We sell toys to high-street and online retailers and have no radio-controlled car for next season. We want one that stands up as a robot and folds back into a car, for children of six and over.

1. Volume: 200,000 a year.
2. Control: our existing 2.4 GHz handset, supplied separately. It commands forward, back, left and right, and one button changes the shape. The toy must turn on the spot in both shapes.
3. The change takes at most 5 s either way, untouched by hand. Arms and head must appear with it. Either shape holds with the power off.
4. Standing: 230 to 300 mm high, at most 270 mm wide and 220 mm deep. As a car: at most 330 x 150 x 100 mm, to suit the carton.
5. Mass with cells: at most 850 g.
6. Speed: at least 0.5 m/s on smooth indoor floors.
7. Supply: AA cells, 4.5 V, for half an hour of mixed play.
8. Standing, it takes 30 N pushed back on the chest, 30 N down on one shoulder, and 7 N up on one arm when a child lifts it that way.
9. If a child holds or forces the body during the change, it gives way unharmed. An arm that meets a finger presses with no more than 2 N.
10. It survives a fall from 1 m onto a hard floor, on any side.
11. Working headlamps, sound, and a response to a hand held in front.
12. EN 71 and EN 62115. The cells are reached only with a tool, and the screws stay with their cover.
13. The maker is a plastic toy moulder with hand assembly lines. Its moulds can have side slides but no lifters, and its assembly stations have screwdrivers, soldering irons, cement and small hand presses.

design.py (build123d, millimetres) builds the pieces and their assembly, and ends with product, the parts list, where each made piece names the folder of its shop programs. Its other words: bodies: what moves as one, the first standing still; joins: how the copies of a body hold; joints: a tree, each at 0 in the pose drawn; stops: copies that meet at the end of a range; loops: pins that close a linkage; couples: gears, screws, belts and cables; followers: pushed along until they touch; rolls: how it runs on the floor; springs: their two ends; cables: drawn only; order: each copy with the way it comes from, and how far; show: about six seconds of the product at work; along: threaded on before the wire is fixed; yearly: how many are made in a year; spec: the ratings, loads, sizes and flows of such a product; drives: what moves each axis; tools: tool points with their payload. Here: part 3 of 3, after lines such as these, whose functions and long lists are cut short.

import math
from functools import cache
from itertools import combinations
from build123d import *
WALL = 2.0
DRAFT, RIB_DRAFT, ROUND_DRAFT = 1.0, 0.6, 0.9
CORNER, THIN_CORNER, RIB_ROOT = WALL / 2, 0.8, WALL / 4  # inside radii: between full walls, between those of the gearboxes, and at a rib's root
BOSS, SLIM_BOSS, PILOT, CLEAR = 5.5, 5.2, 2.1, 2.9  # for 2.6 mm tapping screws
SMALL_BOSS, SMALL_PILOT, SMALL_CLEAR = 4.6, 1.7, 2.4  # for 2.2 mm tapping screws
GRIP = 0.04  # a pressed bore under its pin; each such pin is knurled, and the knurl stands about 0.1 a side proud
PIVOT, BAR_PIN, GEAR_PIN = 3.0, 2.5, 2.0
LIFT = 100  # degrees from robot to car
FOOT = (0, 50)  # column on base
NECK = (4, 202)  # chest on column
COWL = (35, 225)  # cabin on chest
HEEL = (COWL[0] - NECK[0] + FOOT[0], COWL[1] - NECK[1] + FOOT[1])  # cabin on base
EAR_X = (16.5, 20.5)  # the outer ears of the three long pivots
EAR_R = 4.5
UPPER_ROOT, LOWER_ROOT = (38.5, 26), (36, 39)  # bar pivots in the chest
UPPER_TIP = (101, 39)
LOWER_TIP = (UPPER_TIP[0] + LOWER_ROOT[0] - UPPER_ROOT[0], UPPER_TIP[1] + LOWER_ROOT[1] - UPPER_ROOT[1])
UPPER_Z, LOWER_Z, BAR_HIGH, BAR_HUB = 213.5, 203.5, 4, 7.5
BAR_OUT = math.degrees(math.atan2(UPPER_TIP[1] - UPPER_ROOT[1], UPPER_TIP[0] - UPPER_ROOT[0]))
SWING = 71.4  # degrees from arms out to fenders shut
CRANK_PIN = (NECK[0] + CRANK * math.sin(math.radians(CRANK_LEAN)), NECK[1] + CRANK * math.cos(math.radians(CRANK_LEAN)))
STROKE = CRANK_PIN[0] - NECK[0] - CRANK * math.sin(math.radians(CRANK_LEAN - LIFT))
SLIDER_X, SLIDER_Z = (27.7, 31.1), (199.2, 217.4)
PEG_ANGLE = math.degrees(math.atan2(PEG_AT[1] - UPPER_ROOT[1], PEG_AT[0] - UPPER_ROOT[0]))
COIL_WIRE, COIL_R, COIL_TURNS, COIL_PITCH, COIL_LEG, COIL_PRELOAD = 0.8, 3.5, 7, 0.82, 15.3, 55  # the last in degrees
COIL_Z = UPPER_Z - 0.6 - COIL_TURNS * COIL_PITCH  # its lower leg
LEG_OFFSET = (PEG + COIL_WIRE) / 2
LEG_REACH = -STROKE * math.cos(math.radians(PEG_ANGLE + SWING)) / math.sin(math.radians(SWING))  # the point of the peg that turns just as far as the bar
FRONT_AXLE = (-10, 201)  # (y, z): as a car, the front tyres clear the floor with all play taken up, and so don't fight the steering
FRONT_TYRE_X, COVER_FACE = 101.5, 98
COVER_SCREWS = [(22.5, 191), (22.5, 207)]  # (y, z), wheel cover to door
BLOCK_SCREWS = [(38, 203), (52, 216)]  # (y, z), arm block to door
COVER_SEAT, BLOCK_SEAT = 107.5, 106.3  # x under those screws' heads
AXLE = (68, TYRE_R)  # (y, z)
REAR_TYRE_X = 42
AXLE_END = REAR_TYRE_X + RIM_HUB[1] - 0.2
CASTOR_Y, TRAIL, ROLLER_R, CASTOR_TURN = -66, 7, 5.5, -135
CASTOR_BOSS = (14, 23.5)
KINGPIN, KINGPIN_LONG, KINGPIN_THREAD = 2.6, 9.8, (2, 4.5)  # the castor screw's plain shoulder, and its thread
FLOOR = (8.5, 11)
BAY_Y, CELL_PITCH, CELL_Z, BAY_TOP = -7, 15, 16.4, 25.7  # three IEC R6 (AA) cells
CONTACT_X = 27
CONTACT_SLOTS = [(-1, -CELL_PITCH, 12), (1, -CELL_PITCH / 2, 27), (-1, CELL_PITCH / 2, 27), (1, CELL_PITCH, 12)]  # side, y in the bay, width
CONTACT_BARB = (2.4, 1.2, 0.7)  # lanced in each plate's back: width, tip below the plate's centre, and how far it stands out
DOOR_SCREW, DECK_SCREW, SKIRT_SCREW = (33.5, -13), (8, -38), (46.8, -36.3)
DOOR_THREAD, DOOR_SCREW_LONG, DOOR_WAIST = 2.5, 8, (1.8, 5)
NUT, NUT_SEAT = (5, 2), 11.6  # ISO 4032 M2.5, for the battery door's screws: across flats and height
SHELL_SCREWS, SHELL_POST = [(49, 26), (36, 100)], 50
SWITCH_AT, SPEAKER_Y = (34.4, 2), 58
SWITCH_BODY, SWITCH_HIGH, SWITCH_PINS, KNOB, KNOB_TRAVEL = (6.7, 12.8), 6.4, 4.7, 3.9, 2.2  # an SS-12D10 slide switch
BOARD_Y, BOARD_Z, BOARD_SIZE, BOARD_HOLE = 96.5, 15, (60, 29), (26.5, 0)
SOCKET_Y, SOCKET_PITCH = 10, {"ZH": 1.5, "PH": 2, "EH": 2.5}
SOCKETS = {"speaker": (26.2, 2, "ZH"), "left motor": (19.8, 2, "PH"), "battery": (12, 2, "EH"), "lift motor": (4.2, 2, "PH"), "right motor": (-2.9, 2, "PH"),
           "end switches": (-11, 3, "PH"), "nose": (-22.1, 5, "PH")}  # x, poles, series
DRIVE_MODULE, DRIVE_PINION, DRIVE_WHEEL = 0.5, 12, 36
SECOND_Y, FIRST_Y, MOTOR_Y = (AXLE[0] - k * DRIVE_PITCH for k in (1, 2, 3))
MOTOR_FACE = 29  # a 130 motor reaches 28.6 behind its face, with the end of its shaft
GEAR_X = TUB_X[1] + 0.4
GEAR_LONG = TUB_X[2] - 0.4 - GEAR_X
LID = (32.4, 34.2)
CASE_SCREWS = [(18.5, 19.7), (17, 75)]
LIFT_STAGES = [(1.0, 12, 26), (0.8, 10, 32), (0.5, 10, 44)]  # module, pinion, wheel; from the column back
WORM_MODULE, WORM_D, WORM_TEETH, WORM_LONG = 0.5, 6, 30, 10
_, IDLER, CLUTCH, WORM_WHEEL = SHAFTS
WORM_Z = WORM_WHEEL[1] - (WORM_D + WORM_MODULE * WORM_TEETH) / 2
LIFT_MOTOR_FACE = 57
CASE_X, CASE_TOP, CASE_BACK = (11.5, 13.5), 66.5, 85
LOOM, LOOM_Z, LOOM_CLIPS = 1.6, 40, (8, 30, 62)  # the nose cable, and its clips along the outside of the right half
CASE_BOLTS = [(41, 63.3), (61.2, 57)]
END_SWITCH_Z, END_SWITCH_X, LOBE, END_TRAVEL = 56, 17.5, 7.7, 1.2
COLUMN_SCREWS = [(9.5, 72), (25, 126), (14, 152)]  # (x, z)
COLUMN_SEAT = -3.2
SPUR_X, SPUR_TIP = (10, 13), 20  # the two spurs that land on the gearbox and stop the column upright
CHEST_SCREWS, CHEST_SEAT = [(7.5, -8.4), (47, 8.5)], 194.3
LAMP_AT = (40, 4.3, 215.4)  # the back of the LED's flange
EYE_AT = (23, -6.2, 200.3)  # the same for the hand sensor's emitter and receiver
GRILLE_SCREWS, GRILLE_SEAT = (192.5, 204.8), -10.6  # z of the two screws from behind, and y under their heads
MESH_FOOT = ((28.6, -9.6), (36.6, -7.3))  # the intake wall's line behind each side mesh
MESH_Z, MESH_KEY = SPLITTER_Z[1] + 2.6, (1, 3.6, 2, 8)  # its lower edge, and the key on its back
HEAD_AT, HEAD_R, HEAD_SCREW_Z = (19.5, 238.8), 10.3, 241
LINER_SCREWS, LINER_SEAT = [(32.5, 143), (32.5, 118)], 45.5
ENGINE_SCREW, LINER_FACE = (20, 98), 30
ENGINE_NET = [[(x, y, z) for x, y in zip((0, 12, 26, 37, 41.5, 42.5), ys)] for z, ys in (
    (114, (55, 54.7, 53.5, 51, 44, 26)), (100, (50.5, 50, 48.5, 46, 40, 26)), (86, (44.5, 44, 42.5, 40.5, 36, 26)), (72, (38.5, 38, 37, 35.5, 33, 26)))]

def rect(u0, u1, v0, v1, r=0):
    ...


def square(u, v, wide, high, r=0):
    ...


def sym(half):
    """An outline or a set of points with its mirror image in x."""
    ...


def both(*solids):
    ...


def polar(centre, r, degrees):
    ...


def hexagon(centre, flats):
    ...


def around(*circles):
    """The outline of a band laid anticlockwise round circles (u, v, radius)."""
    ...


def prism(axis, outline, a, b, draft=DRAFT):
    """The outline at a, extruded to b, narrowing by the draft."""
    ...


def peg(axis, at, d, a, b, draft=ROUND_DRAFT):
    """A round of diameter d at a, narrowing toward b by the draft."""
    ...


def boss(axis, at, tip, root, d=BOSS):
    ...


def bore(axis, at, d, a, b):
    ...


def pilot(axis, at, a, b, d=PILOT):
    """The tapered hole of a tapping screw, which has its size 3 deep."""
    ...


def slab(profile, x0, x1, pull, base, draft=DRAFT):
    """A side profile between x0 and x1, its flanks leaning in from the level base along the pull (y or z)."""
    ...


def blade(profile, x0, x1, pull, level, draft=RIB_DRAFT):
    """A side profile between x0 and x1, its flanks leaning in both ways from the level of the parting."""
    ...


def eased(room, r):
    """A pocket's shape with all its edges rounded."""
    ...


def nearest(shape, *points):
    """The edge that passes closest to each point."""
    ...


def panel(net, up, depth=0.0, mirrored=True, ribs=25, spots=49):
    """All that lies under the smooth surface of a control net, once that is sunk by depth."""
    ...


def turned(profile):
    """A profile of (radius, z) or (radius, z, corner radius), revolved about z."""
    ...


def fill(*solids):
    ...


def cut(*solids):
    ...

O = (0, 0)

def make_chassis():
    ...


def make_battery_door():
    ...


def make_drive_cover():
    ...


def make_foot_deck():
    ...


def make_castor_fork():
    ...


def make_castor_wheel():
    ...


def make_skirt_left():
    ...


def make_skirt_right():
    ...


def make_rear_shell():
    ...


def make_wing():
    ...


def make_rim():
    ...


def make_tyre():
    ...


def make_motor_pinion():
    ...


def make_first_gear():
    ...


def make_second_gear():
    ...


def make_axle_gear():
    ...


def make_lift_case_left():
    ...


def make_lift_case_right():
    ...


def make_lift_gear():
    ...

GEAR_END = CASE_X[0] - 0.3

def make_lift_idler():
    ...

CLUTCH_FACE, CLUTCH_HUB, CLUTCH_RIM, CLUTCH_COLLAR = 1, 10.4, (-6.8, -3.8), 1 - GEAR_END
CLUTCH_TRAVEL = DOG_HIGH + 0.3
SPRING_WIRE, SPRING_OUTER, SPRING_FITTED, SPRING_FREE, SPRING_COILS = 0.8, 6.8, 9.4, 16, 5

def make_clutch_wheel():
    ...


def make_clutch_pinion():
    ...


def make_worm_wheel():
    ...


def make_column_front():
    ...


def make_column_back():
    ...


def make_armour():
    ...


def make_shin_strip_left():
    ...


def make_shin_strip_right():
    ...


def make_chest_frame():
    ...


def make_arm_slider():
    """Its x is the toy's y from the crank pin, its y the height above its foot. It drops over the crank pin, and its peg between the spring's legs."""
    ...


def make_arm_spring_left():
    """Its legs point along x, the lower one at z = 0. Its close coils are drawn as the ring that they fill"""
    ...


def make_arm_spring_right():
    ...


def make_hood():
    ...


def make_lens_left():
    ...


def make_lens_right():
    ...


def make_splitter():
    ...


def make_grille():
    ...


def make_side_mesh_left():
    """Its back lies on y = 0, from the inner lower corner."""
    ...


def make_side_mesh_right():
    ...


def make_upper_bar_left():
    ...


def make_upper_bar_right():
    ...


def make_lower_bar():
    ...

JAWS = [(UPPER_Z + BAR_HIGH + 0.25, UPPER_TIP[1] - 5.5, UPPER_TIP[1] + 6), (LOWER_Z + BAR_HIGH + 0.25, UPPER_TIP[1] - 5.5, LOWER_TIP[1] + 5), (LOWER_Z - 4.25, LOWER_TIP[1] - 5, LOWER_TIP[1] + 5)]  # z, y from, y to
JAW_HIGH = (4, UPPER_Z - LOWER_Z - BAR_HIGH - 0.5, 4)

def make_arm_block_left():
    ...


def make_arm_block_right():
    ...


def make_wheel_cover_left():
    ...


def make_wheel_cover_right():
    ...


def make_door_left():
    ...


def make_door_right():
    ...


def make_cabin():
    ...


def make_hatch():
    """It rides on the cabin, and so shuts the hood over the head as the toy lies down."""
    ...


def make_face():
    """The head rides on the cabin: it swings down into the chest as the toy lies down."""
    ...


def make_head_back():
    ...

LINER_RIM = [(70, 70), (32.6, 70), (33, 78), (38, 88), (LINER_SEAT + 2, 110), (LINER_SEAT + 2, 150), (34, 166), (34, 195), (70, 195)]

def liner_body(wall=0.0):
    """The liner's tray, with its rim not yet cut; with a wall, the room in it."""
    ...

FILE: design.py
def make_cabin_liner():
    with BuildPart() as liner:
        fill(liner_body())
        fill(*both(prism("y", rect(27, 36.3, 111, 149, 2), LINER_SEAT + 2, LINER_SEAT)))
        rim = [(34, 186), *LINER_RIM[6:3:-1]]
        fill(*both(slab(rim + [(y - WALL, z) for y, z in rim[::-1]], 27, 32.5, "y", LINER_SEAT + 2)))  # the flange runs on up the rim
        fillet(nearest(liner, *sym([(28.3, y - WALL, z) for y, z in ((LINER_SEAT + 2, 130), (40.8, 158), (34, 176))])), THIN_CORNER)
        fill(*both(slab(rect(23, 46, 127, 128.2), 27, 29.2, "y", 46), slab([(29.5, 111.3), (46, 111), (46, 124.6), (29.5, 124.3)], 27, 29, "y", 46)))  # rib and panel on each flank
        ribs = [prism("y", outline, 50, 20, -RIB_DRAFT) for outline in (*[square(x, 132, 1.2, 112) for x in (-15.4, 0, 15.4)], square(0, 170, 60, 1.2))]
        cells = (liner_body(WALL) & prism("y", rect(-40, 0, 70, 195), 20, 49.5, 0)) - ribs
        cut(*both(*[eased(cell, CORNER) for cell in cells.solids()]), prism("x", LINER_RIM, -40, 40, 0))
        # The ears on the base pin carry the lobes that work the end switches
        for side, lobe in ((1, -90), (-1, -90 - LIFT)):
            for profile in (around((*HEEL, EAR_R), (LINER_FACE + 2.4, 81, 0), (LINER_FACE, 81, 0)), around((*HEEL, EAR_R - 0.3), (*polar(HEEL, LOBE - 2, lobe), 2))):
                fill(blade(profile, *sorted(side * x for x in EAR_X), "y", HEEL[0]))
        cut(bore("x", HEEL, PIVOT - GRIP, 10, 25), bore("x", HEEL, PIVOT + 0.05, -25, -10))
        cut(*both(*[bore("y", at, SMALL_CLEAR, 40, 50) for at in LINER_SCREWS], bore("y", ENGINE_SCREW, CLEAR, 25, 35)))
        cut(*both(*[bore("x", (37, z), 3, 24, 40) for z in (149, 117)]))
        cut(*both(prism("y", rect(SPUR_X[0] - 0.8, SPUR_X[1] + 0.8, 113, 162), 20, 34, 0)))  # the column's spurs dip in here when it lies
        cut(*[prism("y", rect(-22, 22, z, z + 1.2), 21.9, 22.5, 15) for z in (131, 166)])
        cut(*both(prism("y", [(15, 160), (25.8, 164.6), (25.8, 136.5), (15, 149)], 21.9, 22.5, 15)))  # sunk panels
    return liner.part


@cache
def engine_skin(depth=0.0):
    return panel(ENGINE_NET, (0, 1, 0), depth, ribs=9)


ENGINE_PLAN = rect(-50, 50, 76.5, 110.7)
ENGINE_EDGE = [(10, 60), (28, 60), (32.5, 76), (42, 110.6), (44, 120), (10, 120)]


def make_engine_cover():
    with BuildPart() as cover:
        fill(engine_skin() & prism("y", ENGINE_PLAN, 28, 60, RIB_DRAFT))
        fill(engine_skin(-1.2) & prism("y", rect(-1, 1, 78, 109), 30, 60, RIB_DRAFT))  # spine fin
        cut(engine_skin(WALL), prism("x", ENGINE_EDGE, -60, 60, 0))
        fill(*both(boss("y", ENGINE_SCREW, LINER_FACE + WALL, 55, SLIM_BOSS) & engine_skin(WALL / 2)))
        cut(*both(pilot("y", ENGINE_SCREW, LINER_FACE + WALL, 44.5)))
    return cover.part


# ======== Steel pins, cold headed and knurled
def pin_profile(d, long, head=True):
    """Half the section of a pin: its head stands on z = 0 and its shank points down."""
    r, crown = d / 2, round(d * 0.84, 1)
    top = [(crown - 0.2, 1), (crown, 0.8), (crown, 0), (r, 0)] if head else [(r - 0.3, 0), (r, -0.3)]
    return [(0, top[0][1]), *top, (r, 0.3 - long), (r - 0.3, -long), (0, -long)]


PINS = {
    "lift_shaft": pin_profile(PIVOT, 2 * CASE_X[1]),
    "pivot_pin": pin_profile(PIVOT, 2 * EAR_X[1]),
    "bar_pin": pin_profile(BAR_PIN, 13.6),
    "stub_axle": pin_profile(PIVOT, 15.2),
    "half_axle": pin_profile(PIVOT, AXLE_END - 0.1, head=False),  # the two butt in the middle, and so back each other as the wheels are pressed on
    "crank_pin": pin_profile(BAR_PIN, 12, head=False),
    "castor_pin": pin_profile(GEAR_PIN, 12, head=False),
    "clutch_shaft": [(0, 13.8), (1.2, 13.8), (PIVOT / 2, 13.5), (PIVOT / 2, CLUTCH_COLLAR), (3.3, CLUTCH_COLLAR), (3.3, -GEAR_END), (PIVOT / 2, -GEAR_END), (PIVOT / 2, -13.5), (1.2, -13.8), (0, -13.8)],
}


def round_piece(profile):
    with BuildPart() as piece:
        with BuildSketch(Plane.XZ):
            Polygon(*profile, align=None)
        revolve(axis=Axis.Z)
    return piece.part


def make_lift_shaft():
    return round_piece(PINS["lift_shaft"])


def make_pivot_pin():
    return round_piece(PINS["pivot_pin"])


def make_bar_pin():
    return round_piece(PINS["bar_pin"])


def make_stub_axle():
    return round_piece(PINS["stub_axle"])


def make_half_axle():
    return round_piece(PINS["half_axle"])


def make_crank_pin():
    return round_piece(PINS["crank_pin"])


def make_castor_pin():
    return round_piece(PINS["castor_pin"])


def make_clutch_shaft():
    return round_piece(PINS["clutch_shaft"])


def make_clutch_spring():  # drawn as the tube that its coils fill
    inner, outer = SPRING_OUTER / 2 - SPRING_WIRE, SPRING_OUTER / 2
    return round_piece([(inner, 0), (outer, 0), (outer, SPRING_FITTED), (inner, SPRING_FITTED)])


BOARD_THICK = 1.6


def make_board():
    with BuildPart() as board:
        with BuildSketch():
            Rectangle(*BOARD_SIZE)
            with Locations(*sym([BOARD_HOLE])):
                Circle(SMALL_CLEAR / 2, mode=Mode.SUBTRACT)
        extrude(amount=BOARD_THICK)
    return board.part


# ======== Bought parts
def cross_recess(d, top):
    return [prism("z", square(0, 0, a, b), top + 0.1, top - 1, 10) for a, b in ((d, 0.6), (0.6, d))]


@cache
def make_screw(d, long):
    head, high = {2.2: (4.2, 1.8), 2.6: (4.9, 2.15)}[d]
    with BuildPart() as screw:
        fill(turned([(0, -long), (d / 10, -long), (d / 2, 0.8 * d - long), (d / 2, 0), (head / 2, 0), (head / 2, high * 0.6), (head / 3, high), (0, high)]))
        cut(*cross_recess(d, high))
    return screw.part


@cache
def make_dowel(d, long):
    return round_piece([(0, 0), (d * 0.4, 0), (d / 2, d / 10), (d / 2, long - d / 10), (d * 0.4, long), (0, long)])


def make_castor_screw():
    """A truss head, a plain shoulder that seats on the fork, and a tapping thread."""
    d, long = KINGPIN_THREAD
    shank = [(0, -KINGPIN_LONG - long), (d / 10, -KINGPIN_LONG - long), (d / 2, 1 - KINGPIN_LONG - long), (d / 2, -KINGPIN_LONG), (KINGPIN / 2, -KINGPIN_LONG), (KINGPIN / 2, 0)]
    with BuildPart() as screw:
        fill(turned([*shank, (3.6, 0), (3.6, 0.5), (1.6, 1.3), (0, 1.3)]))
        cut(*cross_recess(2.4, 1.3))
    return screw.part


def make_door_screw():
    """A captive M2.5 screw: its thread is run once through the door's narrow hole, and its waist then slides there."""
    r, (waist, free) = DOOR_THREAD / 2, DOOR_WAIST
    with BuildPart() as screw:
        fill(turned([(0, -DOOR_SCREW_LONG), (r - 0.3, -DOOR_SCREW_LONG), (r, 0.3 - DOOR_SCREW_LONG), (r, -free), (waist / 2, -free), (waist / 2, 0), (2.5, 0), (2.5, 1.3), (1.6, 2.1), (0, 2.1)]))
        cut(*cross_recess(DOOR_THREAD, 2.1))
    return screw.part


def make_door_nut():
    with BuildPart() as nut:
        fill(prism("z", hexagon(O, NUT[0]), 0, NUT[1], 0))
        cut(bore("z", O, DOOR_THREAD, -1, NUT[1] + 1))
    return nut.part


def make_motor_can():
    """A 130 motor: its shaft leaves the face z = 0, and its flats look along y."""
    with BuildPart() as can:
        fill(bore("z", O, 20, -25, 0) & prism("z", square(0, 0, 30, 15), -26, 1, 0), bore("z", O, 10, -27.3, -24), bore("z", O, 6, -1, 1.6))
        cut(bore("z", O, 2.06, -28, 2))
    return can.part


def make_motor_shaft():  # its knurl is not drawn
    return round_piece([(0, -28.6), (1, -28.6), (1, 9.2), (0.8, 9.4), (0, 9.4)])


def make_worm():
    """One start, right-handed, as sold for 2 mm motor shafts."""
    lead, root, tip = math.pi * WORM_MODULE, WORM_D / 2 - 1.25 * WORM_MODULE, WORM_D / 2 + WORM_MODULE
    crest, flank = 38, 94  # degrees of one turn: half the crest, and each flank
    spiral = lambda side: Edge.make_spline([Vector(*polar(O, tip + (root - tip) * k / 8, side * (crest + flank * k / 8))) for k in range(9)])
    arc = lambda r, a, b: Edge.make_three_point_arc(*[Vector(*polar(O, r, angle)) for angle in (a, (a + b) / 2, b)])
    section = Face(Wire([arc(tip, -crest, crest), spiral(1), arc(root, crest + flank, 360 - crest - flank), spiral(-1)]))
    half_turn = Solid.extrude_linear_with_rotation(section, (0, 0, 0), (0, 0, lead / 2), 180)
    flanks = [f for f in half_turn.faces() if f.geom_type != GeomType.PLANE]
    steps = [Location((0, 0, k * lead / 2), (0, 0, 180 * k)) for k in range(round(2 * WORM_LONG / lead) + 1)]
    with BuildPart() as worm:
        fill(Solid(Shell([section, section.moved(steps[-1]), *(f.moved(step) for step in steps[:-1] for f in flanks)])).fix())
        cut(bore("z", O, 1.99, -1, WORM_LONG + 1))
    return worm.part


def make_cell():
    return round_piece([(0, 0), (6.75, 0), (7.15, 0.5), (7.15, 48.6), (6.75, 49.1), (2.55, 49.1), (2.55, 50.3), (0, 50.3)])


CELL_ROOM = (3.2, 0.5)  # from the contact plates to the cell's base, and to its button


def contact(poles):
    """A contact plate on z = 0 to -0.9, with a conical spring (-) or a button (+) for each cell; a single one has a solder tail along y.
    The barb in its back springs out into the bay's wall."""
    spots = [(k - (len(poles) - 1) / 2) * CELL_PITCH for k in range(len(poles))]
    with BuildPart() as plate:
        fill(prism("z", square(0, 0, 12 + CELL_PITCH * (len(poles) - 1), 12, 1), 0, -0.9, 0))
        if len(poles) == 1:
            fill(prism("z", rect(-1.25, 1.25, 5, 11.8), -0.2, -0.6, 0))
        wide, tip, out = CONTACT_BARB
        fill(prism("x", [(3.5, -0.6), (3.5, -0.9), (-tip, -0.9 - out), (-tip, -0.6 - out)], -wide / 2, wide / 2, 0))
        for x, pole in zip(spots, poles):
            fill(peg("z", (x, 0), 8, 0, CELL_ROOM[0], 30) - peg("z", (x, 0), 6.8, 0, CELL_ROOM[0] - 0.5, 30) if pole == "-" else peg("z", (x, 0), 5, 0, CELL_ROOM[1], 45))
    return plate.part


def make_bridge_contact_left():
    return contact("-+")


def make_bridge_contact_right():
    return contact("+-")


def make_plus_contact():
    return contact("+")


def make_minus_contact():
    return contact("-")


def make_power_switch():
    with BuildPart() as body:
        fill(prism("z", square(0, 0, *SWITCH_BODY), 0, SWITCH_HIGH, 0))
        fill(*[prism("z", square(0, k * SWITCH_PINS, 1.2, 0.6), SWITCH_HIGH - 0.1, SWITCH_HIGH + 4, 0) for k in (-1, 0, 1)])
        cut(prism("z", square(0, 0, KNOB + 0.1, KNOB + KNOB_TRAVEL), -1, 1, 0), prism("z", square(0, 0, 5.3, 7 + KNOB_TRAVEL), 0.5, 2.1, 0))
    return body.part


def make_power_knob():
    with BuildPart() as knob:
        fill(prism("z", square(0, 0, KNOB, KNOB), -5, 1, 0), prism("z", square(0, 0, 5.2, 7), 0.55, 2.05, 0))
    return knob.part


def make_end_switch():
    with BuildPart() as body:
        fill(prism("z", square(0, 0, 8, 8), 0, 7.5, 0), *[prism("z", square(3.6, y, 0.4, 1), 0.1, -2, 0) for y in (-2, 2)])
        cut(prism("z", square(0, 0, 3.06, 3.06), 1.5, 8, 0), prism("z", square(0, 0, 4.5, 4.5), 1.5, 5.5, 0))
    return body.part


def make_end_plunger():
    """As it stands released in its switch."""
    top = HEEL[1] - LOBE + END_TRAVEL - END_SWITCH_Z
    with BuildPart() as plunger:
        fill(prism("x", [(-1.5, 5), (1.5, 5), (1.5, top, 1.45), (-1.5, top, 1.45)], -1.5, 1.5, 0), prism("z", square(0, 0, 4.4, 4.4), 3.5, 5.5, 0))
    return plunger.part


def make_speaker():
    return round_piece([(0, 1.6), (5, 1.6), (12.5, 0.4), (12.5, 0), (14, 0), (14, 2.6), (8, 3.4), (8, 5.2), (0, 5.2)])


def make_led():
    with BuildPart() as led:
        fill(turned([(0, 0), (1.9, 0), (1.9, 1), (1.5, 1), (1.5, 5.16, 1.45), (0, 5.16)]), *[prism("z", square(x, 0, 0.5, 0.5), 0.1, -4, 0) for x in (-1.25, 1.25)])
    return led.part


# ======== Places
SIDES = (1, -1)  # left, right
X, Y, Z = (1, 0, 0), (0, 1, 0), (0, 0, 1)
BACK_X, BACK_Y, DOWN = (-1, 0, 0), (0, -1, 0), (0, 0, -1)


def stand(origin, z_dir, x_dir=None):
    return Location(Plane(origin, x_dir=x_dir or (Y if z_dir[0] else X), z_dir=z_dir))


def across(x, at, side=1):
    """At x on that side and at (y, z), with the piece's z pointing outward."""
    return stand((side * x, *at), (side, 0, 0))


def pair(x, y, z, z_dir):
    return [stand((side * x, y, z), (side * z_dir[0], *z_dir[1:])) for side in SIDES]


def bar_place(root, z, side):
    return Pos(side * root[0], root[1], z) * Rot(0, 0, BAR_OUT if side > 0 else 180 - BAR_OUT)


def spring_place(side):
    return Pos(side * UPPER_ROOT[0], UPPER_ROOT[1], COIL_Z) * Rot(0, 0, PEG_ANGLE if side > 0 else 180 - PEG_ANGLE)


def leg_tip(side, flank, z):
    """The end of an arm spring's leg, on one flank of the peg."""
    x, y = polar(polar(UPPER_ROOT, COIL_LEG, PEG_ANGLE), flank * LEG_OFFSET, PEG_ANGLE + 90)
    return side * x, y, z


def mesh_place(side):
    (x0, y0), (x1, y1) = MESH_FOOT
    lean = math.degrees(math.atan2(y1 - y0, x1 - x0))
    return Pos(side * x0, y0, MESH_Z) * Rot(0, 0, side * lean) * Rot(-RIB_DRAFT, 0, 0)


def cell_place(k):
    way = -1 if k == 0 else 1
    return stand((way * (CELL_ROOM[0] - CONTACT_X), BAY_Y + k * CELL_PITCH, CELL_Z), (way, 0, 0))


def contact_place(slot):
    side, y, _ = CONTACT_SLOTS[slot]
    return stand((side * CONTACT_X, BAY_Y + y, CELL_Z), (-side, 0, 0), (0, -side, 0))


WORM_END = LIFT_MOTOR_FACE - 2.3
WORM_TURN = (360 * (WORM_END - WORM_WHEEL[0]) / (math.pi * WORM_MODULE)) % 360  # lays a thread in the wheel's gap

SCREWS = {
    "Screw": [
        *pair(*DECK_SCREW, FLOOR[0], DOWN), *pair(*SKIRT_SCREW, FLOOR[0], DOWN),
        *[p for at in SHELL_SCREWS for p in pair(*at, SHELL_POST - 2, DOWN)],
        *[p for x, z in COLUMN_SCREWS for p in pair(x, COLUMN_SEAT, z, BACK_Y)],
        *pair(ENGINE_SCREW[0], LINER_FACE, ENGINE_SCREW[1], BACK_Y)],
    "Long screw": [*[p for at in CASE_SCREWS for p in pair(*at, LID[1] + 2.2, Z)], *[p for at in CHEST_SCREWS for p in pair(*at, CHEST_SEAT, DOWN)]],
    "Case screw": [across(CASE_X[1], at) for at in CASE_BOLTS],
    "Small screw": [
        *pair(BOARD_HOLE[0], BOARD_Y + BOARD_HOLE[1], BOARD_Z + BOARD_THICK, Z),
        *[p for x, z in LINER_SCREWS for p in pair(x, LINER_SEAT, z, BACK_Y)],
        *[stand((side * x, *at), (-side, 0, 0)) for side in SIDES for x, screws in ((COVER_SEAT, COVER_SCREWS), (BLOCK_SEAT, BLOCK_SCREWS)) for at in screws],
        *[stand((0, GRILLE_SEAT + up, z), Y) for z, up in zip(GRILLE_SCREWS, (0.06, -0.06))]],
}
BAR_PINS = [(UPPER_ROOT, UPPER_Z + BAR_HUB + 0.1), (LOWER_ROOT, LOWER_Z + BAR_HUB + 0.1), (UPPER_TIP, JAWS[0][0] + JAW_HIGH[0]), (LOWER_TIP, JAWS[1][0] + JAW_HIGH[1])]

if __name__ == "__main__":
    rim, tyre, can, shaft, led = make_rim(), make_tyre(), make_motor_can(), make_motor_shaft(), make_led()
    wheel_places = [across(x, at, side) for x, at in ((REAR_TYRE_X, AXLE), (FRONT_TYRE_X, FRONT_AXLE)) for side in SIDES]
    motor_places = [stand((side * MOTOR_FACE, MOTOR_Y, AXLE[1]), (side, 0, 0), Z) for side in SIDES] + [stand((0, LIFT_MOTOR_FACE, WORM_Z), BACK_Y)]
    switch_places = [Pos(side * END_SWITCH_X, HEEL[0], END_SWITCH_Z) * Rot(0, 0, 90 - 90 * side) for side in SIDES]
    castor = Pos(0, CASTOR_Y, 0) * Rot(0, 0, CASTOR_TURN)
    copies = lambda piece, places: [place * piece for place in places]
    assembly = Compound(children=[
        make_chassis(),  # Chassis-1
        make_battery_door(),  # Battery door-1
        *copies(make_door_screw(), pair(*DOOR_SCREW, FLOOR[0] - WALL, DOWN)),  # Door screw
        *copies(make_door_nut(), pair(*DOOR_SCREW, NUT_SEAT, Z)),  # Door nut
        make_drive_cover(),  # Drive cover-1
        make_foot_deck(),  # Foot deck-1
        make_skirt_left(),  # Skirt left-1
        make_skirt_right(),  # Skirt right-1
        make_rear_shell(),  # Rear shell-1
        make_wing(),  # Wing-1
        castor * make_castor_fork(),  # Castor fork-1
        castor * across(0, (TRAIL, ROLLER_R)) * make_castor_wheel(),  # Castor wheel-1
        castor * across(6, (TRAIL, ROLLER_R)) * make_castor_pin(),  # Castor pin-1
        castor * Pos(0, 0, CASTOR_BOSS[0] + KINGPIN_LONG) * make_castor_screw(),  # Castor screw-1
        *copies(rim, wheel_places),  # Rim
        *copies(tyre, wheel_places),  # Tyre
        *copies(make_half_axle(), [across(AXLE_END, AXLE, side) for side in SIDES]),  # Half axle
        *copies(make_axle_gear(), [across(GEAR_X, AXLE, side) for side in SIDES]),  # Axle gear
        *copies(make_second_gear(), [across(GEAR_X, (SECOND_Y, AXLE[1]), side) for side in SIDES]),  # Second gear
        *copies(make_first_gear(), [across(GEAR_X, (FIRST_Y, AXLE[1]), side) for side in SIDES]),  # First gear
        *copies(make_motor_pinion(), [across(MOTOR_FACE + 2.2, (MOTOR_Y, AXLE[1]), side) for side in SIDES]),  # Motor pinion
        *copies(make_dowel(GEAR_PIN, 20), [across(GEAR_X + GEAR_LONG / 2 - 10, (y, AXLE[1]), side) for y in (FIRST_Y, SECOND_Y) for side in SIDES]),  # Gear pin
        *copies(can, motor_places),  # Motor
        *copies(shaft, motor_places),  # Motor shaft
        make_lift_case_left(),  # Lift case left-1
        make_lift_case_right(),  # Lift case right-1
        stand((0, WORM_END, WORM_Z), BACK_Y, Z) * Rot(0, 0, -WORM_TURN) * make_worm(),  # Worm-1
        across(0, WORM_WHEEL) * make_worm_wheel(),  # Worm wheel-1
        across(-14, WORM_WHEEL) * make_dowel(GEAR_PIN, 28),  # Worm wheel pin-1
        across(0, CLUTCH) * make_clutch_wheel(),  # Clutch wheel-1
        across(0, CLUTCH) * make_clutch_pinion(),  # Clutch pinion-1
        across(0, CLUTCH) * make_clutch_shaft(),  # Clutch shaft-1
        across(CLUTCH_COLLAR, CLUTCH) * make_clutch_spring(),  # Clutch spring-1
        across(0, IDLER) * make_lift_idler(),  # Lift idler-1
        across(-14, IDLER) * make_dowel(BAR_PIN, 28),  # Idler pin-1
        across(0, FOOT) * make_lift_gear(),  # Lift gear-1
        across(CASE_X[1], FOOT) * make_lift_shaft(),  # Lift shaft-1
        *copies(make_pivot_pin(), [across(EAR_X[1], at) for at in (HEEL, NECK, COWL)]),  # Pivot pin
        *copies(make_end_switch(), switch_places),  # End switch
        *copies(make_end_plunger(), [switch_places[0] * Pos(0, 0, -END_TRAVEL), switch_places[1]]),  # End plunger
        Pos(*SWITCH_AT, FLOOR[1]) * make_power_switch(),  # Power switch-1
        Pos(SWITCH_AT[0], SWITCH_AT[1] + KNOB_TRAVEL / 2, FLOOR[1]) * make_power_knob(),  # Power knob-1
        Pos(0, SPEAKER_Y, FLOOR[1]) * make_speaker(),  # Speaker-1
        Pos(0, BOARD_Y, BOARD_Z) * make_board(),  # Board-1
        *copies(make_cell(), [cell_place(k) for k in (-1, 0, 1)]),  # Cell
        contact_place(0) * make_minus_contact(),  # Minus contact-1
        contact_place(1) * make_bridge_contact_left(),  # Bridge contact left-1
        contact_place(2) * make_bridge_contact_right(),  # Bridge contact right-1
        contact_place(3) * make_plus_contact(),  # Plus contact-1
        make_column_front(),  # Column front-1
        make_column_back(),  # Column back-1
        make_armour(),  # Armour-1
        make_shin_strip_left(),  # Shin strip left-1
        make_shin_strip_right(),  # Shin strip right-1
        *copies(make_crank_pin(), [across(SLIDER_X[1] - 0.4, CRANK_PIN, side) for side in SIDES]),  # Crank pin
        make_chest_frame(),  # Chest frame-1
        make_hood(),  # Hood-1
        make_splitter(),  # Splitter-1
        make_grille(),  # Grille-1
        mesh_place(1) * make_side_mesh_left(),  # Side mesh left-1
        mesh_place(-1) * make_side_mesh_right(),  # Side mesh right-1
        make_lens_left(),  # Lens left-1
        make_lens_right(),  # Lens right-1
        *copies(led, pair(*LAMP_AT, BACK_Y)),  # Headlamp
        pair(*EYE_AT, BACK_Y)[0] * led,  # Hand emitter-1
        pair(*EYE_AT, BACK_Y)[1] * led,  # Hand receiver-1
        *copies(make_arm_slider(), [stand((side * sum(SLIDER_X) / 2, CRANK_PIN[0], SLIDER_Z[0]), X) for side in SIDES]),  # Arm slider
        bar_place(UPPER_ROOT, UPPER_Z, 1) * make_upper_bar_left(),  # Upper bar left-1
        bar_place(UPPER_ROOT, UPPER_Z, -1) * make_upper_bar_right(),  # Upper bar right-1
        spring_place(1) * make_arm_spring_left(),  # Arm spring left-1
        spring_place(-1) * make_arm_spring_right(),  # Arm spring right-1
        *copies(make_lower_bar(), [bar_place(LOWER_ROOT, LOWER_Z, side) for side in SIDES]),  # Lower bar
        *copies(make_bar_pin(), [Pos(side * x, y, z) for side in SIDES for (x, y), z in BAR_PINS]),  # Bar pin
        make_arm_block_left(),  # Arm block left-1
        make_arm_block_right(),  # Arm block right-1
        make_wheel_cover_left(),  # Wheel cover left-1
        make_wheel_cover_right(),  # Wheel cover right-1
        make_door_left(),  # Door left-1
        make_door_right(),  # Door right-1
        *copies(make_stub_axle(), pair(COVER_FACE - 0.1, *FRONT_AXLE, BACK_X)),  # Stub axle
        make_cabin(),  # Cabin-1
        make_cabin_liner(),  # Cabin liner-1
        make_engine_cover(),  # Engine cover-1
        make_hatch(),  # Hatch-1
        make_face(),  # Face-1
        make_head_back(),  # Head back-1
        stand((0, HEAD_AT[0] + HEAD_R + 0.7 + WALL, HEAD_SCREW_Z), Y) * make_screw(2.2, 13),  # Head screw-1
        *copies(make_screw(2.6, 8), SCREWS["Screw"]),  # Screw
        *copies(make_screw(2.6, 10), SCREWS["Long screw"]),  # Long screw
        *copies(make_screw(2.6, 20), SCREWS["Case screw"]),  # Case screw
        *copies(make_screw(2.2, 6.5), SCREWS["Small screw"]),  # Small screw
    ])

# ======== The product
RED, BLACK, SILVER, GOLD, WHITE = "#d8121c plastic", "#1c1d20 plastic", "#d4d6da paint", "#d9ae4e paint", "white plastic"
POM, NYLON, WIRE = "acetal (POM)", "PA6", "cold-heading steel C10C"
FILLED_NYLON, FILLED_PBT = "PA6-GF30", "PBT-GF30"
MOTOR = "130 brushed DC motor 4.5 V, 12000 rpm, stall 4.4 mN m at 1.4 A, knurled shaft, with 100 nF across it"
SLIDE_SWITCH, END_SWITCH = "slide switch SS-12D10, SPDT 3 A", "detector push switch 8 x 8, 30 V 0.1 A"


def made(material, finish, *names):
    return {name: {"folder": name.lower().replace(" ", "_"), "material": material, "finish": finish} for name in names}


def handed(*names):
    return [f"{name} {side}" for name in names for side in ("left", "right")]


def one(*names):
    return [f"{name}-1" for name in names]


def some(name, *numbers):
    return [f"{name}-{k}" for k in numbers]


pieces = {
    **made("ABS", RED, "Hood", "Hatch", "Engine cover", *handed("Skirt", "Door", "Wheel cover")),
    **made("ABS", "#5c1018 plastic", "Cabin"),
    **made("ABS", BLACK, "Chassis", "Battery door", "Drive cover", "Foot deck", "Rear shell", "Wing", "Column front", "Column back", "Chest frame", "Splitter",
           "Cabin liner", "Face", "Head back", *handed("Lift case", "Arm block")),
    **made("ABS", SILVER, "Rim", "Grille", *handed("Shin strip", "Side mesh")),
    **made("ABS", GOLD, "Armour"),
    **made("PC", "clear", *handed("Lens")),
    **made("TPE", "black rubber", "Tyre"),
    **made(POM, BLACK, "Lower bar", *handed("Upper bar")),
    **made(POM, WHITE, "Castor fork", "Arm slider", "Motor pinion", "Second gear", "Clutch wheel"),
    **made(NYLON, WHITE, "Castor wheel", "First gear", "Axle gear", "Worm wheel"),
    **made(FILLED_NYLON, WHITE, "Clutch pinion"),
    **made(FILLED_PBT, BLACK, "Lift idler"),
    **made(FILLED_NYLON, "#3c3c36 plastic", "Lift gear"),
    **made(WIRE, "nickel", "Lift shaft", "Stub axle", "Half axle", "Clutch shaft", "Crank pin", "Castor pin"),
    **made(WIRE, "blackened steel", "Pivot pin", "Bar pin"),
    **made("spring steel", "steel", "Clutch spring"),
    **{name: {**piece, "flexible": True} for name, piece in made("spring steel", "steel", *handed("Arm spring")).items()},
    **made("FR4", "green plastic", "Board"),
    "Screw": {"bought": "TAPPING 2.6x8"},
    "Long screw": {"bought": "TAPPING 2.6x10"},
    "Case screw": {"bought": "TAPPING 2.6x20"},
    "Small screw": {"bought": "TAPPING 2.2x6.5", "finish": "blackened steel"},
    "Castor screw": {"bought": "truss-head shoulder tapping screw, thread 2 x 4.5, shoulder 2.6 x 9.8", "finish": "nickel", "material": "steel", "grams": 0.7,
                     "threads": [{"male": True, "d": KINGPIN_THREAD[0], "pitch": -0.6, "from": (0, 0, -KINGPIN_LONG), "to": (0, 0, -KINGPIN_LONG - KINGPIN_THREAD[1])}]},
    "Door screw": {"bought": "captive pan head screw M2.5 x 8, waisted, cross recess", "finish": "nickel", "material": "steel", "grams": 0.5,
                   "threads": [{"male": True, "d": DOOR_THREAD, "pitch": 0.45, "from": (0, 0, -DOOR_WAIST[1]), "to": (0, 0, -DOOR_SCREW_LONG)}]},
    "Door nut": {"bought": "ISO4032 M2.5"},
    "Head screw": {"bought": "TAPPING 2.2x13"},
    "Gear pin": {"bought": "ISO2338 2x20"},
    "Worm wheel pin": {"bought": "ISO2338 2x28"},
    "Idler pin": {"bought": "ISO2338 2.5x28"},
    "Motor": {"bought": MOTOR, "finish": "zinc steel", "material": "steel", "grams": 17},
    "Motor shaft": {"bought": MOTOR, "finish": "steel", "material": "steel", "grams": 0.9},
    "Worm": {"bought": "worm, module 0.5, one start, for a 2 mm shaft", "finish": "brass", "material": "brass C360", "grams": 2},
    "Cell": {"bought": "CELL AA", "grams": 23},  # alkaline
    "Bridge contact left": {"bought": "AA battery contact, double, spring and button, barbed", "finish": "nickel", "material": "spring steel", "grams": 1.2},
    "Bridge contact right": {"bought": "AA battery contact, double, button and spring, barbed", "finish": "nickel", "material": "spring steel", "grams": 1.2},
    "Plus contact": {"bought": "AA battery contact, button, barbed, with solder tail", "finish": "nickel", "material": "spring steel", "grams": 0.5},
    "Minus contact": {"bought": "AA battery contact, spring, barbed, with solder tail", "finish": "nickel", "material": "spring steel", "grams": 0.7},
    "Power switch": {"bought": SLIDE_SWITCH, "finish": "zinc steel", "material": "steel", "grams": 0.5},
    "Power knob": {"bought": SLIDE_SWITCH, "finish": BLACK, "material": POM, "grams": 0.1},
    "End switch": {"bought": END_SWITCH, "finish": BLACK, "material": NYLON, "grams": 0.6},
    "End plunger": {"bought": END_SWITCH, "finish": WHITE, "material": POM, "grams": 0.1},
    "Speaker": {"bought": "speaker 28 mm, 32 ohm 0.5 W", "finish": "zinc steel", "material": "steel", "grams": 6},
    "Headlamp": {"bought": "LED 3", "finish": "#bfe4ff plastic"},
    "Hand emitter": {"bought": "infrared LED 3 mm, 940 nm, 20 mA", "finish": "clear", "material": "PC", "grams": 0.1},
    "Hand receiver": {"bought": "infrared phototransistor 3 mm", "finish": BLACK, "material": "PC", "grams": 0.1},
}

bodies = {
    "base": ["Chassis-1"],
    "castor": one("Castor fork", "Castor pin", "Castor screw"),
    "toe wheel": ["Castor wheel-1"],
    "column": [*one("Column front", "Column back", "Armour", "Lift gear", *handed("Shin strip")), *some("Crank pin", 1, 2), *some("Screw", *range(9, 15)), "Pivot pin-2"],
    "chest": [*one("Chest frame", "Hood", "Splitter", "Grille", "Hand emitter", "Hand receiver", *handed("Side mesh", "Lens")), *some("Headlamp", 1, 2),
              *some("Long screw", 5, 6, 7, 8), *some("Small screw", 15, 16), *some("Bar pin", 1, 2, 5, 6), "Pivot pin-3"],
    # Head and hatch turn on the cabin's upper pin as a part of it, with no hinge or spring of their own
    "cabin": [*one("Cabin", "Cabin liner", "Engine cover", "Hatch", "Face", "Head back", "Head screw"), *some("Screw", 15, 16), *some("Small screw", 3, 4, 5, 6), "Pivot pin-1"],
    "lift idler": ["Lift idler-1"],
    "clutch": one("Clutch pinion", "Clutch shaft", "Clutch spring"),
    "clutch wheel": ["Clutch wheel-1"],
    "worm wheel": ["Worm wheel-1"],
    "lift rotor": ["Motor shaft-3", "Worm-1"],
    "power knob": ["Power knob-1"],
    "standing plunger": ["End plunger-1"],
    "lying plunger": ["End plunger-2"],
}


def hinge(name, on, at, axis, moves=None, **more):
    return {"name": name, "type": "hinge", "on": on, "moves": moves or name, "at": at, "axis": axis, **more}


joints = [
    hinge("lift", "base", (0, *FOOT), X, "column", range=[0, LIFT]),
    hinge("chest", "column", (0, *NECK), X, range=[-LIFT, 0]),
    hinge("cabin", "base", (0, *HEEL), X, range=[0, LIFT]),
    hinge("lift idler", "base", (0, *IDLER), X),
    hinge("clutch", "base", (0, *CLUTCH), X),
    {"name": "clutch release", "type": "slide", "on": "clutch", "moves": "clutch wheel", "at": (CLUTCH_RIM[1], *CLUTCH), "axis": BACK_X, "range": [0, CLUTCH_TRAVEL]},
    hinge("worm wheel", "base", (0, *WORM_WHEEL), X),
    hinge("lift rotor", "base", (0, LIFT_MOTOR_FACE, WORM_Z), Y),
    hinge("castor", "base", (0, CASTOR_Y, CASTOR_BOSS[1]), Z),
    hinge("toe wheel", "castor", (*polar((0, CASTOR_Y), TRAIL, CASTOR_TURN + 90), ROLLER_R), (*polar(O, 1, CASTOR_TURN), 0)),
    {"name": "power", "type": "slide", "on": "base", "moves": "power knob", "at": (*SWITCH_AT, FLOOR[1]), "axis": Y, "range": [-KNOB_TRAVEL, 0], "holds_by": one("Power switch", "Power knob")},
    {"name": "standing switch", "type": "slide", "on": "base", "moves": "standing plunger", "at": (END_SWITCH_X, HEEL[0], END_SWITCH_Z), "axis": Z, "range": [END_TRAVEL - 2, END_TRAVEL]},
    {"name": "lying switch", "type": "slide", "on": "base", "moves": "lying plunger", "at": (-END_SWITCH_X, HEEL[0], END_SWITCH_Z), "axis": Z, "range": [-2, 0]},
]
loops = [{"between": ["cabin", "chest"], "at": (0, *COWL), "axis": X}]
couples = [
    {"follows": "lift idler", "drive": "lift", "ratio": -LIFT_STAGES[0][2] / LIFT_STAGES[0][1], "between": one("Lift idler", "Lift gear")},
    {"follows": "clutch", "drive": "lift idler", "ratio": -LIFT_STAGES[1][2] / LIFT_STAGES[1][1], "between": one("Clutch pinion", "Lift idler")},
    {"follows": "worm wheel", "drive": "clutch", "ratio": -LIFT_STAGES[2][2] / LIFT_STAGES[2][1], "between": one("Worm wheel", "Clutch wheel")},
    {"follows": "lift rotor", "drive": "worm wheel", "ratio": -WORM_TEETH, "between": one("Worm", "Worm wheel")},
]
CONTACTS = one("Minus contact", "Plus contact", *handed("Bridge contact"))
joins = [
    ["Castor pin-1", "Castor fork-1", "press"], ["Worm-1", "Motor shaft-3", "press"], ["Clutch pinion-1", "Clutch shaft-1", "press"],
    ["Lift shaft-1", "Lift case left-1", "press"], ["Pivot pin-1", "Cabin liner-1", "press"], ["Pivot pin-2", "Column back-1", "press"], ["Pivot pin-3", "Hood-1", "press"],
    ["Wing-1", "Rear shell-1", "glue"], ["Speaker-1", "Chassis-1", "glue"], ["Armour-1", "Column front-1", "glue"],
    ["Hand emitter-1", "Splitter-1", "glue"], ["Hand receiver-1", "Splitter-1", "glue"], ["Hatch-1", "Cabin-1", "glue"],
    *[[piece, "Chassis-1", "snap"] for piece in (*CONTACTS, "Power switch-1")], *[[nut, "Chassis-1", "press"] for nut in some("Door nut", 1, 2)],
]
springs = [{"copy": "Clutch spring-1", "from": ["clutch", (CLUTCH_COLLAR, *CLUTCH)], "to": ["clutch wheel", (CLUTCH_COLLAR + SPRING_FITTED, *CLUTCH)]}]
# Lift: 2.2 mN m at 6000 rpm through 915 : 1, a third of it left, and the clutch sets the peak. Wheels: 1.45 mN m at 8100 rpm through 27 : 1, three quarters left.
drives = [{"joint": "lift", "by": ["Motor-3", "Motor shaft-3"], "rated": 0.6, "peak": 0.7, "speed": 40}]
for k, side, name in ((1, 1, "left"), (2, -1, "right")):
    rotor, first, second, rear, front, slider, upper, lower, arm = (f"{name} {what}" for what in (
        "rotor", "first gear", "second gear", "wheel", "front wheel", "slider", "upper bar", "lower bar", "arm"))
    bodies |= {
        rotor: [f"Motor shaft-{k}", f"Motor pinion-{k}"], first: [f"First gear-{k}"], second: [f"Second gear-{k}"],
        rear: [f"{piece}-{k}" for piece in ("Half axle", "Axle gear", "Rim", "Tyre")], front: [f"Stub axle-{k}", f"Rim-{k + 2}", f"Tyre-{k + 2}"],
        slider: [f"Arm slider-{k}"], upper: one(f"Upper bar {name}", f"Arm spring {name}"), lower: [f"Lower bar-{k}"],
        arm: [*one(f"Door {name}", f"Wheel cover {name}", f"Arm block {name}"), *some("Bar pin", 4 * k - 1, 4 * k), *some("Small screw", *range(4 * k + 3, 4 * k + 7))]}
    upright, (peg_x, peg_y) = (0, 0, side), polar(UPPER_ROOT, LEG_REACH, PEG_ANGLE)
    joints += [
        *[hinge(body, "base", (side * GEAR_X, y, AXLE[1]), X) for body, y in ((rear, AXLE[0]), (second, SECOND_Y), (first, FIRST_Y), (rotor, MOTOR_Y))],
        {"name": slider, "type": "slide", "on": "chest", "moves": slider, "at": (side * sum(SLIDER_X) / 2, CRANK_PIN[0], SLIDER_Z[0]), "axis": Y, "range": [-STROKE, 0]},
        hinge(upper, "chest", (side * UPPER_ROOT[0], UPPER_ROOT[1], UPPER_Z), upright, range=[0, SWING]),
        hinge(lower, "chest", (side * LOWER_ROOT[0], LOWER_ROOT[1], LOWER_Z), upright, range=[0, SWING]),
        hinge(arm, upper, (side * UPPER_TIP[0], UPPER_TIP[1], UPPER_Z), upright, range=[-SWING, 0]),
        hinge(front, arm, (side * FRONT_TYRE_X, *FRONT_AXLE), X)]
    loops += [
        {"between": [slider, "column"], "type": "slot", "at": (side * sum(SLIDER_X) / 2, *CRANK_PIN), "axis": X, "along": Z},
        {"between": [upper, slider], "type": "slot", "at": (side * peg_x, peg_y, COIL_Z + 2), "axis": Z, "along": (side * (peg_x - UPPER_ROOT[0]), peg_y - UPPER_ROOT[1], 0)},
        {"between": [lower, arm], "at": (side * LOWER_TIP[0], LOWER_TIP[1], LOWER_Z + BAR_HIGH / 2), "axis": Z}]
    couples += [{"follows": follows, "drive": drive, "ratio": -DRIVE_WHEEL / DRIVE_PINION, "between": [f"{a}-{k}", f"{b}-{k}"]} for follows, drive, a, b in (
        (second, rear, "Second gear", "Axle gear"), (first, second, "First gear", "Second gear"), (rotor, first, "Motor pinion", "First gear"))]
    springs.append({"copy": f"Arm spring {name}-1", "from": [upper, leg_tip(side, -1, COIL_Z + COIL_TURNS * COIL_PITCH)], "to": [slider, leg_tip(side, 1, COIL_Z)]})
    drives.append({"joint": rear, "by": [f"Motor-{k}", f"Motor shaft-{k}"], "rated": 0.03, "peak": 0.08, "speed": 1800})
    joins += [[a, b, "press"] for a, b in (
        (f"Motor pinion-{k}", f"Motor shaft-{k}"), (f"Axle gear-{k}", f"Half axle-{k}"), (f"Rim-{k}", f"Half axle-{k}"), (f"Rim-{k + 2}", f"Stub axle-{k}"),
        (f"Tyre-{k}", f"Rim-{k}"), (f"Tyre-{k + 2}", f"Rim-{k + 2}"), (f"Crank pin-{k}", "Column back-1"),
        *[(pin, "Chest frame-1") for pin in some("Bar pin", 4 * k - 3, 4 * k - 2)], *[(pin, f"Arm block {name}-1") for pin in some("Bar pin", 4 * k - 1, 4 * k)])]
    joins += [[a, b, "glue"] for a, b in (
        (f"Shin strip {name}-1", "Column front-1"), (f"Side mesh {name}-1", "Splitter-1"), (f"Lens {name}-1", "Hood-1"), (f"Headlamp-{k}", f"Lens {name}-1"), (f"End switch-{k}", f"Lift case {name}-1"))]


def put(copies, way=None, travel=40, **more):
    return {"put": copies, **({"from": way, "travel": travel} if way else {}), **more}


def group(name, *steps):
    return {"group": name, "steps": list(steps)}


def motor(k):
    return put([f"Motor-{k}", f"Motor shaft-{k}"])


HANDS = [(1, "left", X, BACK_X), (2, "right", BACK_X, X)]  # copy number, name, outward, inward
order = [
    put(one("Chassis")),
    put(CONTACTS, DOWN),
    put(some("Door nut", 1, 2), Z),
    put(one("Power switch", "Power knob"), Z),
    put(one("Speaker", "Board"), Z, 50),
    put(some("Small screw", 1, 2), Z)]
for k, name, out, inward in HANDS:
    order += [
        group(f"{name} axle", put([f"Half axle-{k}"]), put([f"Axle gear-{k}"], inward, 30)),
        group(f"{name} second gear", put([f"Second gear-{k}"]), put([f"Gear pin-{k + 2}"], inward, 25)),
        group(f"{name} first gear", put([f"First gear-{k}"]), put([f"Gear pin-{k}"], inward, 25)),
        group(f"{name} motor", motor(k), put([f"Motor pinion-{k}"], out, 15)),
        group(f"{name} train", put([f"@{name} axle"]), *[put([f"@{name} {what}"], BACK_Y, 25) for what in ("second gear", "first gear", "motor")]),
        put([f"@{name} train"], Z)]
order += [
    put(one("Drive cover"), Z),
    group("clutch", put(one("Clutch shaft")), *[put(one(piece), X, 30) for piece in ("Clutch spring", "Clutch wheel", "Clutch pinion")]),
    group("lift motor", motor(3), put(one("Worm"), BACK_Y, 15)),
    group("lift gearbox", put(one("Lift case right")), put(one("Idler pin", "Worm wheel pin"), X),
          *[put([what], X) for what in ("@clutch", "Lift idler-1", "Worm wheel-1", "@lift motor", "Lift case left-1")],
          put(some("Case screw", 1, 2), X), *[put([f"End switch-{k}", f"End plunger-{k}"], out, 15) for k, _, out, _ in HANDS]),
    put(["@lift gearbox"], Z, 50),
    put(some("Long screw", 1, 2, 3, 4), Z, 50),
    # The legs and the chest are built on the bench
    group("hood", put(one("Hood")), put(one(*handed("Lens")), BACK_Y, 25), put(some("Headlamp", 1, 2), Y, 12)),
    group("splitter", put(one("Splitter")), put(one("Hand emitter", "Hand receiver"), Y, 12), put(one("Grille", *handed("Side mesh")), BACK_Y, 15), put(some("Small screw", 15, 16), Y, 15)),
    *[group(f"{name} bar", put(one(f"Upper bar {name}")), put(one(f"Arm spring {name}"), DOWN, 10)) for _, name, *_ in HANDS],
    group("body", put(one("Column back")), *[put([f"Crank pin-{k}"], out, 15) for k, _, out, _ in HANDS],
          put(one("Lift gear"), BACK_Y, 25), put(one("Column front"), BACK_Y, 25), put(some("Screw", *range(9, 15)), BACK_Y, 20),
          put(one("Chest frame"), path=[(0, 0, -14), (0, -70, 0)]), put(["Pivot pin-2"], X, 70),
          put(some("Lower bar", 1, 2), Z, 25), put(["@left bar"], Z, 20), put(["@right bar"], Z, 20), put(some("Bar pin", 1, 2, 5, 6), Z, 25), put(some("Arm slider", 1, 2), Z, 25),
          put(["@splitter"], BACK_Y, 45), put(["@hood"], Z, 45), put(some("Long screw", 5, 6, 7, 8), DOWN, 25),
          put(one("Armour", *handed("Shin strip")), BACK_Y, 25)),
    put(["@body"], BACK_Y, 200),
    put(one("Lift shaft"), X, 60),
    group("castor", put(one("Castor fork")), put(one("Castor wheel"), DOWN, 15), put(one("Castor pin"), (*polar(O, 1, CASTOR_TURN), 0), 15)),
    group("feet", put(one("Foot deck")), put(["@castor"], DOWN, 25), put(one("Castor screw"), Z, 20)),
    put(["@feet"], BACK_Y, 70),
    *[put(one(f"Skirt {name}"), path=[(0, 0, 4), (70 * out[0], 0, 0)]) for _, name, out, _ in HANDS],
    put(some("Screw", 1, 2, 3, 4), DOWN, 20),
    group("head", put(one("Face")), put(one("Head back"), Y, 20)),
    group("cabin", put(one("Cabin")), put(["@head"], BACK_Y, 25), put(one("Head screw"), Y, 30), put(one("Hatch"), Y, 20),
          put(one("Cabin liner"), BACK_Y, 45), put(some("Small screw", 3, 4, 5, 6), BACK_Y, 35), put(one("Engine cover"), Y, 30), put(some("Screw", 15, 16), BACK_Y, 20)),
    put(["@cabin"], path=[(0, 0, 3), (0, 120, 0)]),
    put(some("Pivot pin", 1, 3), X, 90),
    # The tail slides on after the body, and off again with four screws out: that bares the board and its plugs
    group("tail", put(one("Rear shell")), put(one("Wing"), Z, 25)),
    put(["@tail"], Y, 160),
    put(some("Screw", 5, 6, 7, 8), DOWN, 55)]
for k, name, out, inward in HANDS:
    order += [
        *[group(f"wheel {n}", put([f"Rim-{n}"]), put([f"Tyre-{n}"], inward, 20)) for n in (k, k + 2)],
        put([f"@wheel {k}"], out, 25),
        group(f"{name} fender", put(one(f"Door {name}")), put(one(f"Wheel cover {name}", f"Arm block {name}"), inward, 30),
              put(some("Small screw", *range(4 * k + 3, 4 * k + 7)), inward, 25), put([f"Stub axle-{k}"], inward, 20), put([f"@wheel {k + 2}"], out, 25)),
        put([f"@{name} fender"], out, 30),
        put(some("Bar pin", 4 * k - 1, 4 * k), Z, 35)]
order += [*[put([f"Cell-{k}"], DOWN, 25) for k in (1, 2, 3)], put(one("Battery door"), DOWN, 15), put(some("Door screw", 1, 2), DOWN, 15)]


def lead(d, colour, *runs):
    """A cable through runs of (body, point, point, ...); at each point it heads from the point before to the next."""
    points = [(body, Vector(p)) for body, *spots in runs for p in spots]
    legs = [(b - a).normalized() for (_, a), (_, b) in zip(points, points[1:])]
    ways = [(a + b).normalized() for a, b in zip(legs[:1] + legs, legs + legs[-1:])]
    return {"d": d, "finish": f"{colour} rubber", "through": [[body, list(p), list(way)] for (body, p), way in zip(points, ways)]}


def plug(socket, pole):
    """The last points of a lead that comes down into a pole of one of the board's sockets."""
    x, poles, series = SOCKETS[socket]
    x, y, z = x + (pole - (poles + 1) / 2) * SOCKET_PITCH[series], BOARD_Y + SOCKET_Y, BOARD_Z + BOARD_THICK
    return (x, y - 7, z + 16), (x, y - 1.5, z + 13), (x, y, z + 7), (x, y, z + 0.2)


def switch_pin(k):
    """The first points of a lead that rises from a pin of the slide switch."""
    return [(SWITCH_AT[0], SWITCH_AT[1] + k * SWITCH_PINS, FLOOR[1] + SWITCH_HIGH + up) for up in (3.9, 8)]


# One rail of 4.5 V, 2 A for good and 3 A at a start: three AA cells > slide switch > 2 A fuse and reverse guard on the board. A 3.3 V, 30 mA rail from the
# board's regulator feeds the controller and the 2.4 GHz radio. The slide switch is the stop: it cuts all drives.
#   left wheel, lift and right wheel motors, 1.4 A stalled: a DRV8837 bridge (1.8 A) and a 0.5 A resettable fuse each, 26 AWG pairs from J2, J4 and J5;
#     the controller reads their current on a 0.1 ohm shunt, and cuts a stalled motor after half a second
#   speaker, 0.15 A pulses: one MOSFET, a 28 AWG pair from J1
#   end switches: controller inputs, 28 AWG to J6
#   headlamps, 13 mA each: a MOSFET on the 4.5 V rail; hand emitter: 45 mA pulses from a transistor; hand receiver: a load resistor and an AC-coupled
#     amplifier, which daylight doesn't block; one five-core 32 AWG cable from J7
# The leads end in JST plugs (EH, 3 A, for the cells; ZH, 1 A, for the speaker; PH, 2 A, for the rest), which are not drawn
cables = [
    lead(1, "red", ("base", (27.4, 8, 28), (28.4, 7.8, 31), (31, 7.3, 32.2), (33.6, 6.9, 30.4), *switch_pin(1)[::-1])),
    lead(1, "red", ("base", *switch_pin(0), (34.4, 2.6, 30.5), (34.3, 7, 35.6), (33, 14, 36.2), (29, 60, 36.2), (22, 87, 36.5), *plug("battery", 2))),
    lead(1, "black", ("base", (-27.4, -22, 27.3), (-27.4, -10, 27.3), (-27.4, 2, 27.6), (-28, 9, 32.5), (-29, 18, 36.2), (-27, 60, 36.2), (-22, 84, 38), (-8, 92, 39), (5, 94, 36), *plug("battery", 1)))]
for k, side, name in ((1, 1, "left"), (2, -1, "right")):
    for pole, colour, z in ((1, "red", AXLE[1] + 4), (2, "black", AXLE[1] - 2)):
        x = 4 + pole * 1.5
        cables.append(lead(1, colour, ("base", (side * 5.6, MOTOR_Y + 7.5, z), (side * 6, MOTOR_Y + 14, z), (side * (x + 2), AXLE[0], AXLE[1] + 3), (side * (x + 3), 76.5, 20.8), (side * (x + 4), 82.5, 20.8), (side * (x + 5), 90, 27), *plug(f"{name} motor", pole))))
    tail_x = side * (END_SWITCH_X + 3.6)
    for dy, pole in ((2, 2 + side), (-2, 2)):
        cables.append(lead(0.8, "white", ("base", (tail_x, HEEL[0] + dy, END_SWITCH_Z - 1.9), (tail_x, HEEL[0] + dy + 1, 49 + dy / 2), (tail_x, 42, 44 + dy / 2), (tail_x, 78, 43 + dy / 2), (tail_x * 0.6 - 2, 91, 41 + dy / 2), *plug("end switches", pole))))
    cables += [
        lead(1, "red" if k == 1 else "black", ("base", (side * 7.3, LIFT_MOTOR_FACE + 25, WORM_Z), (side * 7.3, CASE_BACK + 3, WORM_Z), *plug("lift motor", 3 - k))),
        lead(0.8, "white", ("base", (side * 2, SPEAKER_Y + 11, FLOOR[1] + 3), (side * 2, 75, 17), (side * 2 + 2, 82, 19.5), (side + 12, 92, 26), *plug("speaker", 3 - k)))]
FAN = (-21.6, -1.5, 205.5)  # where the five cores part
# The nose cable comes with the body. It passes the lift's pivot on its axis, outside the gearbox, and is pressed into the clips and plugged in from above
LOOM_X = -CASE_X[1] - LOOM / 2 - 0.2
cables.append(lead(LOOM, "black",
                   ("base", *plug("nose", 3)[::-1], (-18, 91, 38), *[(LOOM_X, y, LOOM_Z) for y in (80, *LOOM_CLIPS[::-1])], (LOOM_X, 2.5, 42), (LOOM_X, 0.2, 47.5)),
                   ("column", (LOOM_X, 0.8, 53.5), (-13.2, 2, 59), (-10.4, 2.3, 63.8), (-6.8, 2.3, 67.3), (-4.6, 2.3, 72), (-5, 2.3, 90), (-5.3, 2.3, 118), (-14, 2.3, 139), (-22.2, 2.3, 160), (-22.2, 2.3, 181), (-21.6, 3, 194)),
                   ("chest", (-21.6, 2.3, 201), FAN)))
for side in SIDES:
    for leg in (-1.25, 1.25):
        over = [(-17, -3.4, 207.5 + leg / 3), (14, -3.4, 207.5 + leg / 3)] if side > 0 else []
        eye, lamp = side * EYE_AT[0] + leg, side * LAMP_AT[0] + leg
        cables += [
            lead(0.5, "black", ("chest", FAN, *over, (eye, -2.8, 204), (eye, -2.6, EYE_AT[2]))),
            lead(0.5, "black", ("chest", FAN, *over, (side * 27, -5.6, 206.5 + leg / 3), (side * 32, -4.3, 206.5 + leg / 3), (side * 35, -2.5, 206.5 + leg / 3), (lamp, 6.5, 211), (lamp, 7.8, LAMP_AT[2])))]

WALK, DRIVE = 50, 80

product = {
    "name": "Transforming radio-controlled car robot",
    "yearly": 200000,
    "pieces": pieces,
    "bodies": bodies,
    "joins": joins,
    "joints": joints,
    "loops": loops,
    "couples": couples,
    "drives": drives,
    # Each end switch closes about 16 degrees before its stop; from there the motor creeps on at a third of its voltage, and is cut when the shunt shows its current rise
    "followers": [{"joint": f"{name} switch", "between": [f"End plunger-{k}", "Cabin liner-1"], "toward": 1} for k, name in ((1, "standing"), (2, "lying"))],
    "stops": [{"joint": "lift", "at": 0, "between": one("Column back", "Lift case left")},
              {"joint": "lift", "at": LIFT, "between": one("Cabin liner", "Foot deck")},
              *[{"joint": "clutch release", "at": at, "between": one("Clutch wheel", stop)} for at, stop in ((0, "Clutch pinion"), (CLUTCH_TRAVEL, "Clutch shaft"))],
              *[{"joint": "power", "at": at, "between": one("Power knob", "Power switch")} for at in (-KNOB_TRAVEL, 0)]],
    "tools": [{"on": f"Wheel cover {name}-1", "at": (out[0] * 96, *FRONT_AXLE), "payload_kg": 0} for _, name, out, _ in HANDS],  # the fists hold nothing
    "springs": springs,
    # In both forms it runs on the rear wheels and the castor; the car's front tyres stay 4.5 mm up, and only catch it if it tips.
    "rolls": {"along": BACK_Y, "wheels": [["left wheel", "Tyre-1"], ["right wheel", "Tyre-2"]]},
    "cables": cables,
    "order": order,
    "show": [
        {"light": True, "seconds": 0.3},
        {"move": {"roll": WALK, "castor": -CASTOR_TURN}, "seconds": 0.9},
        {"move": {"lift": LIFT}, "seconds": 2},
        {"move": {"roll": WALK + DRIVE}, "seconds": 0.8},
        {"move": {"lift": 0}, "seconds": 2},
        {"move": {"roll": 0, "castor": 0}, "seconds": 1}],
    # The loads are a hand on the chest and on a shoulder, and the toy picked up by a fender.
    "spec": {"grams": 750, "size": [241, 192, 266], "volts": 4.5, "run_hours": 0.5,
             "loads": [{"on": "Hood-1", "newtons": 30, "way": Y}, {"on": "Hood-1", "newtons": 30, "way": DOWN, "at": (52, 40, 236)}, {"on": "Door left-1", "newtons": 7, "way": Z}]},
}
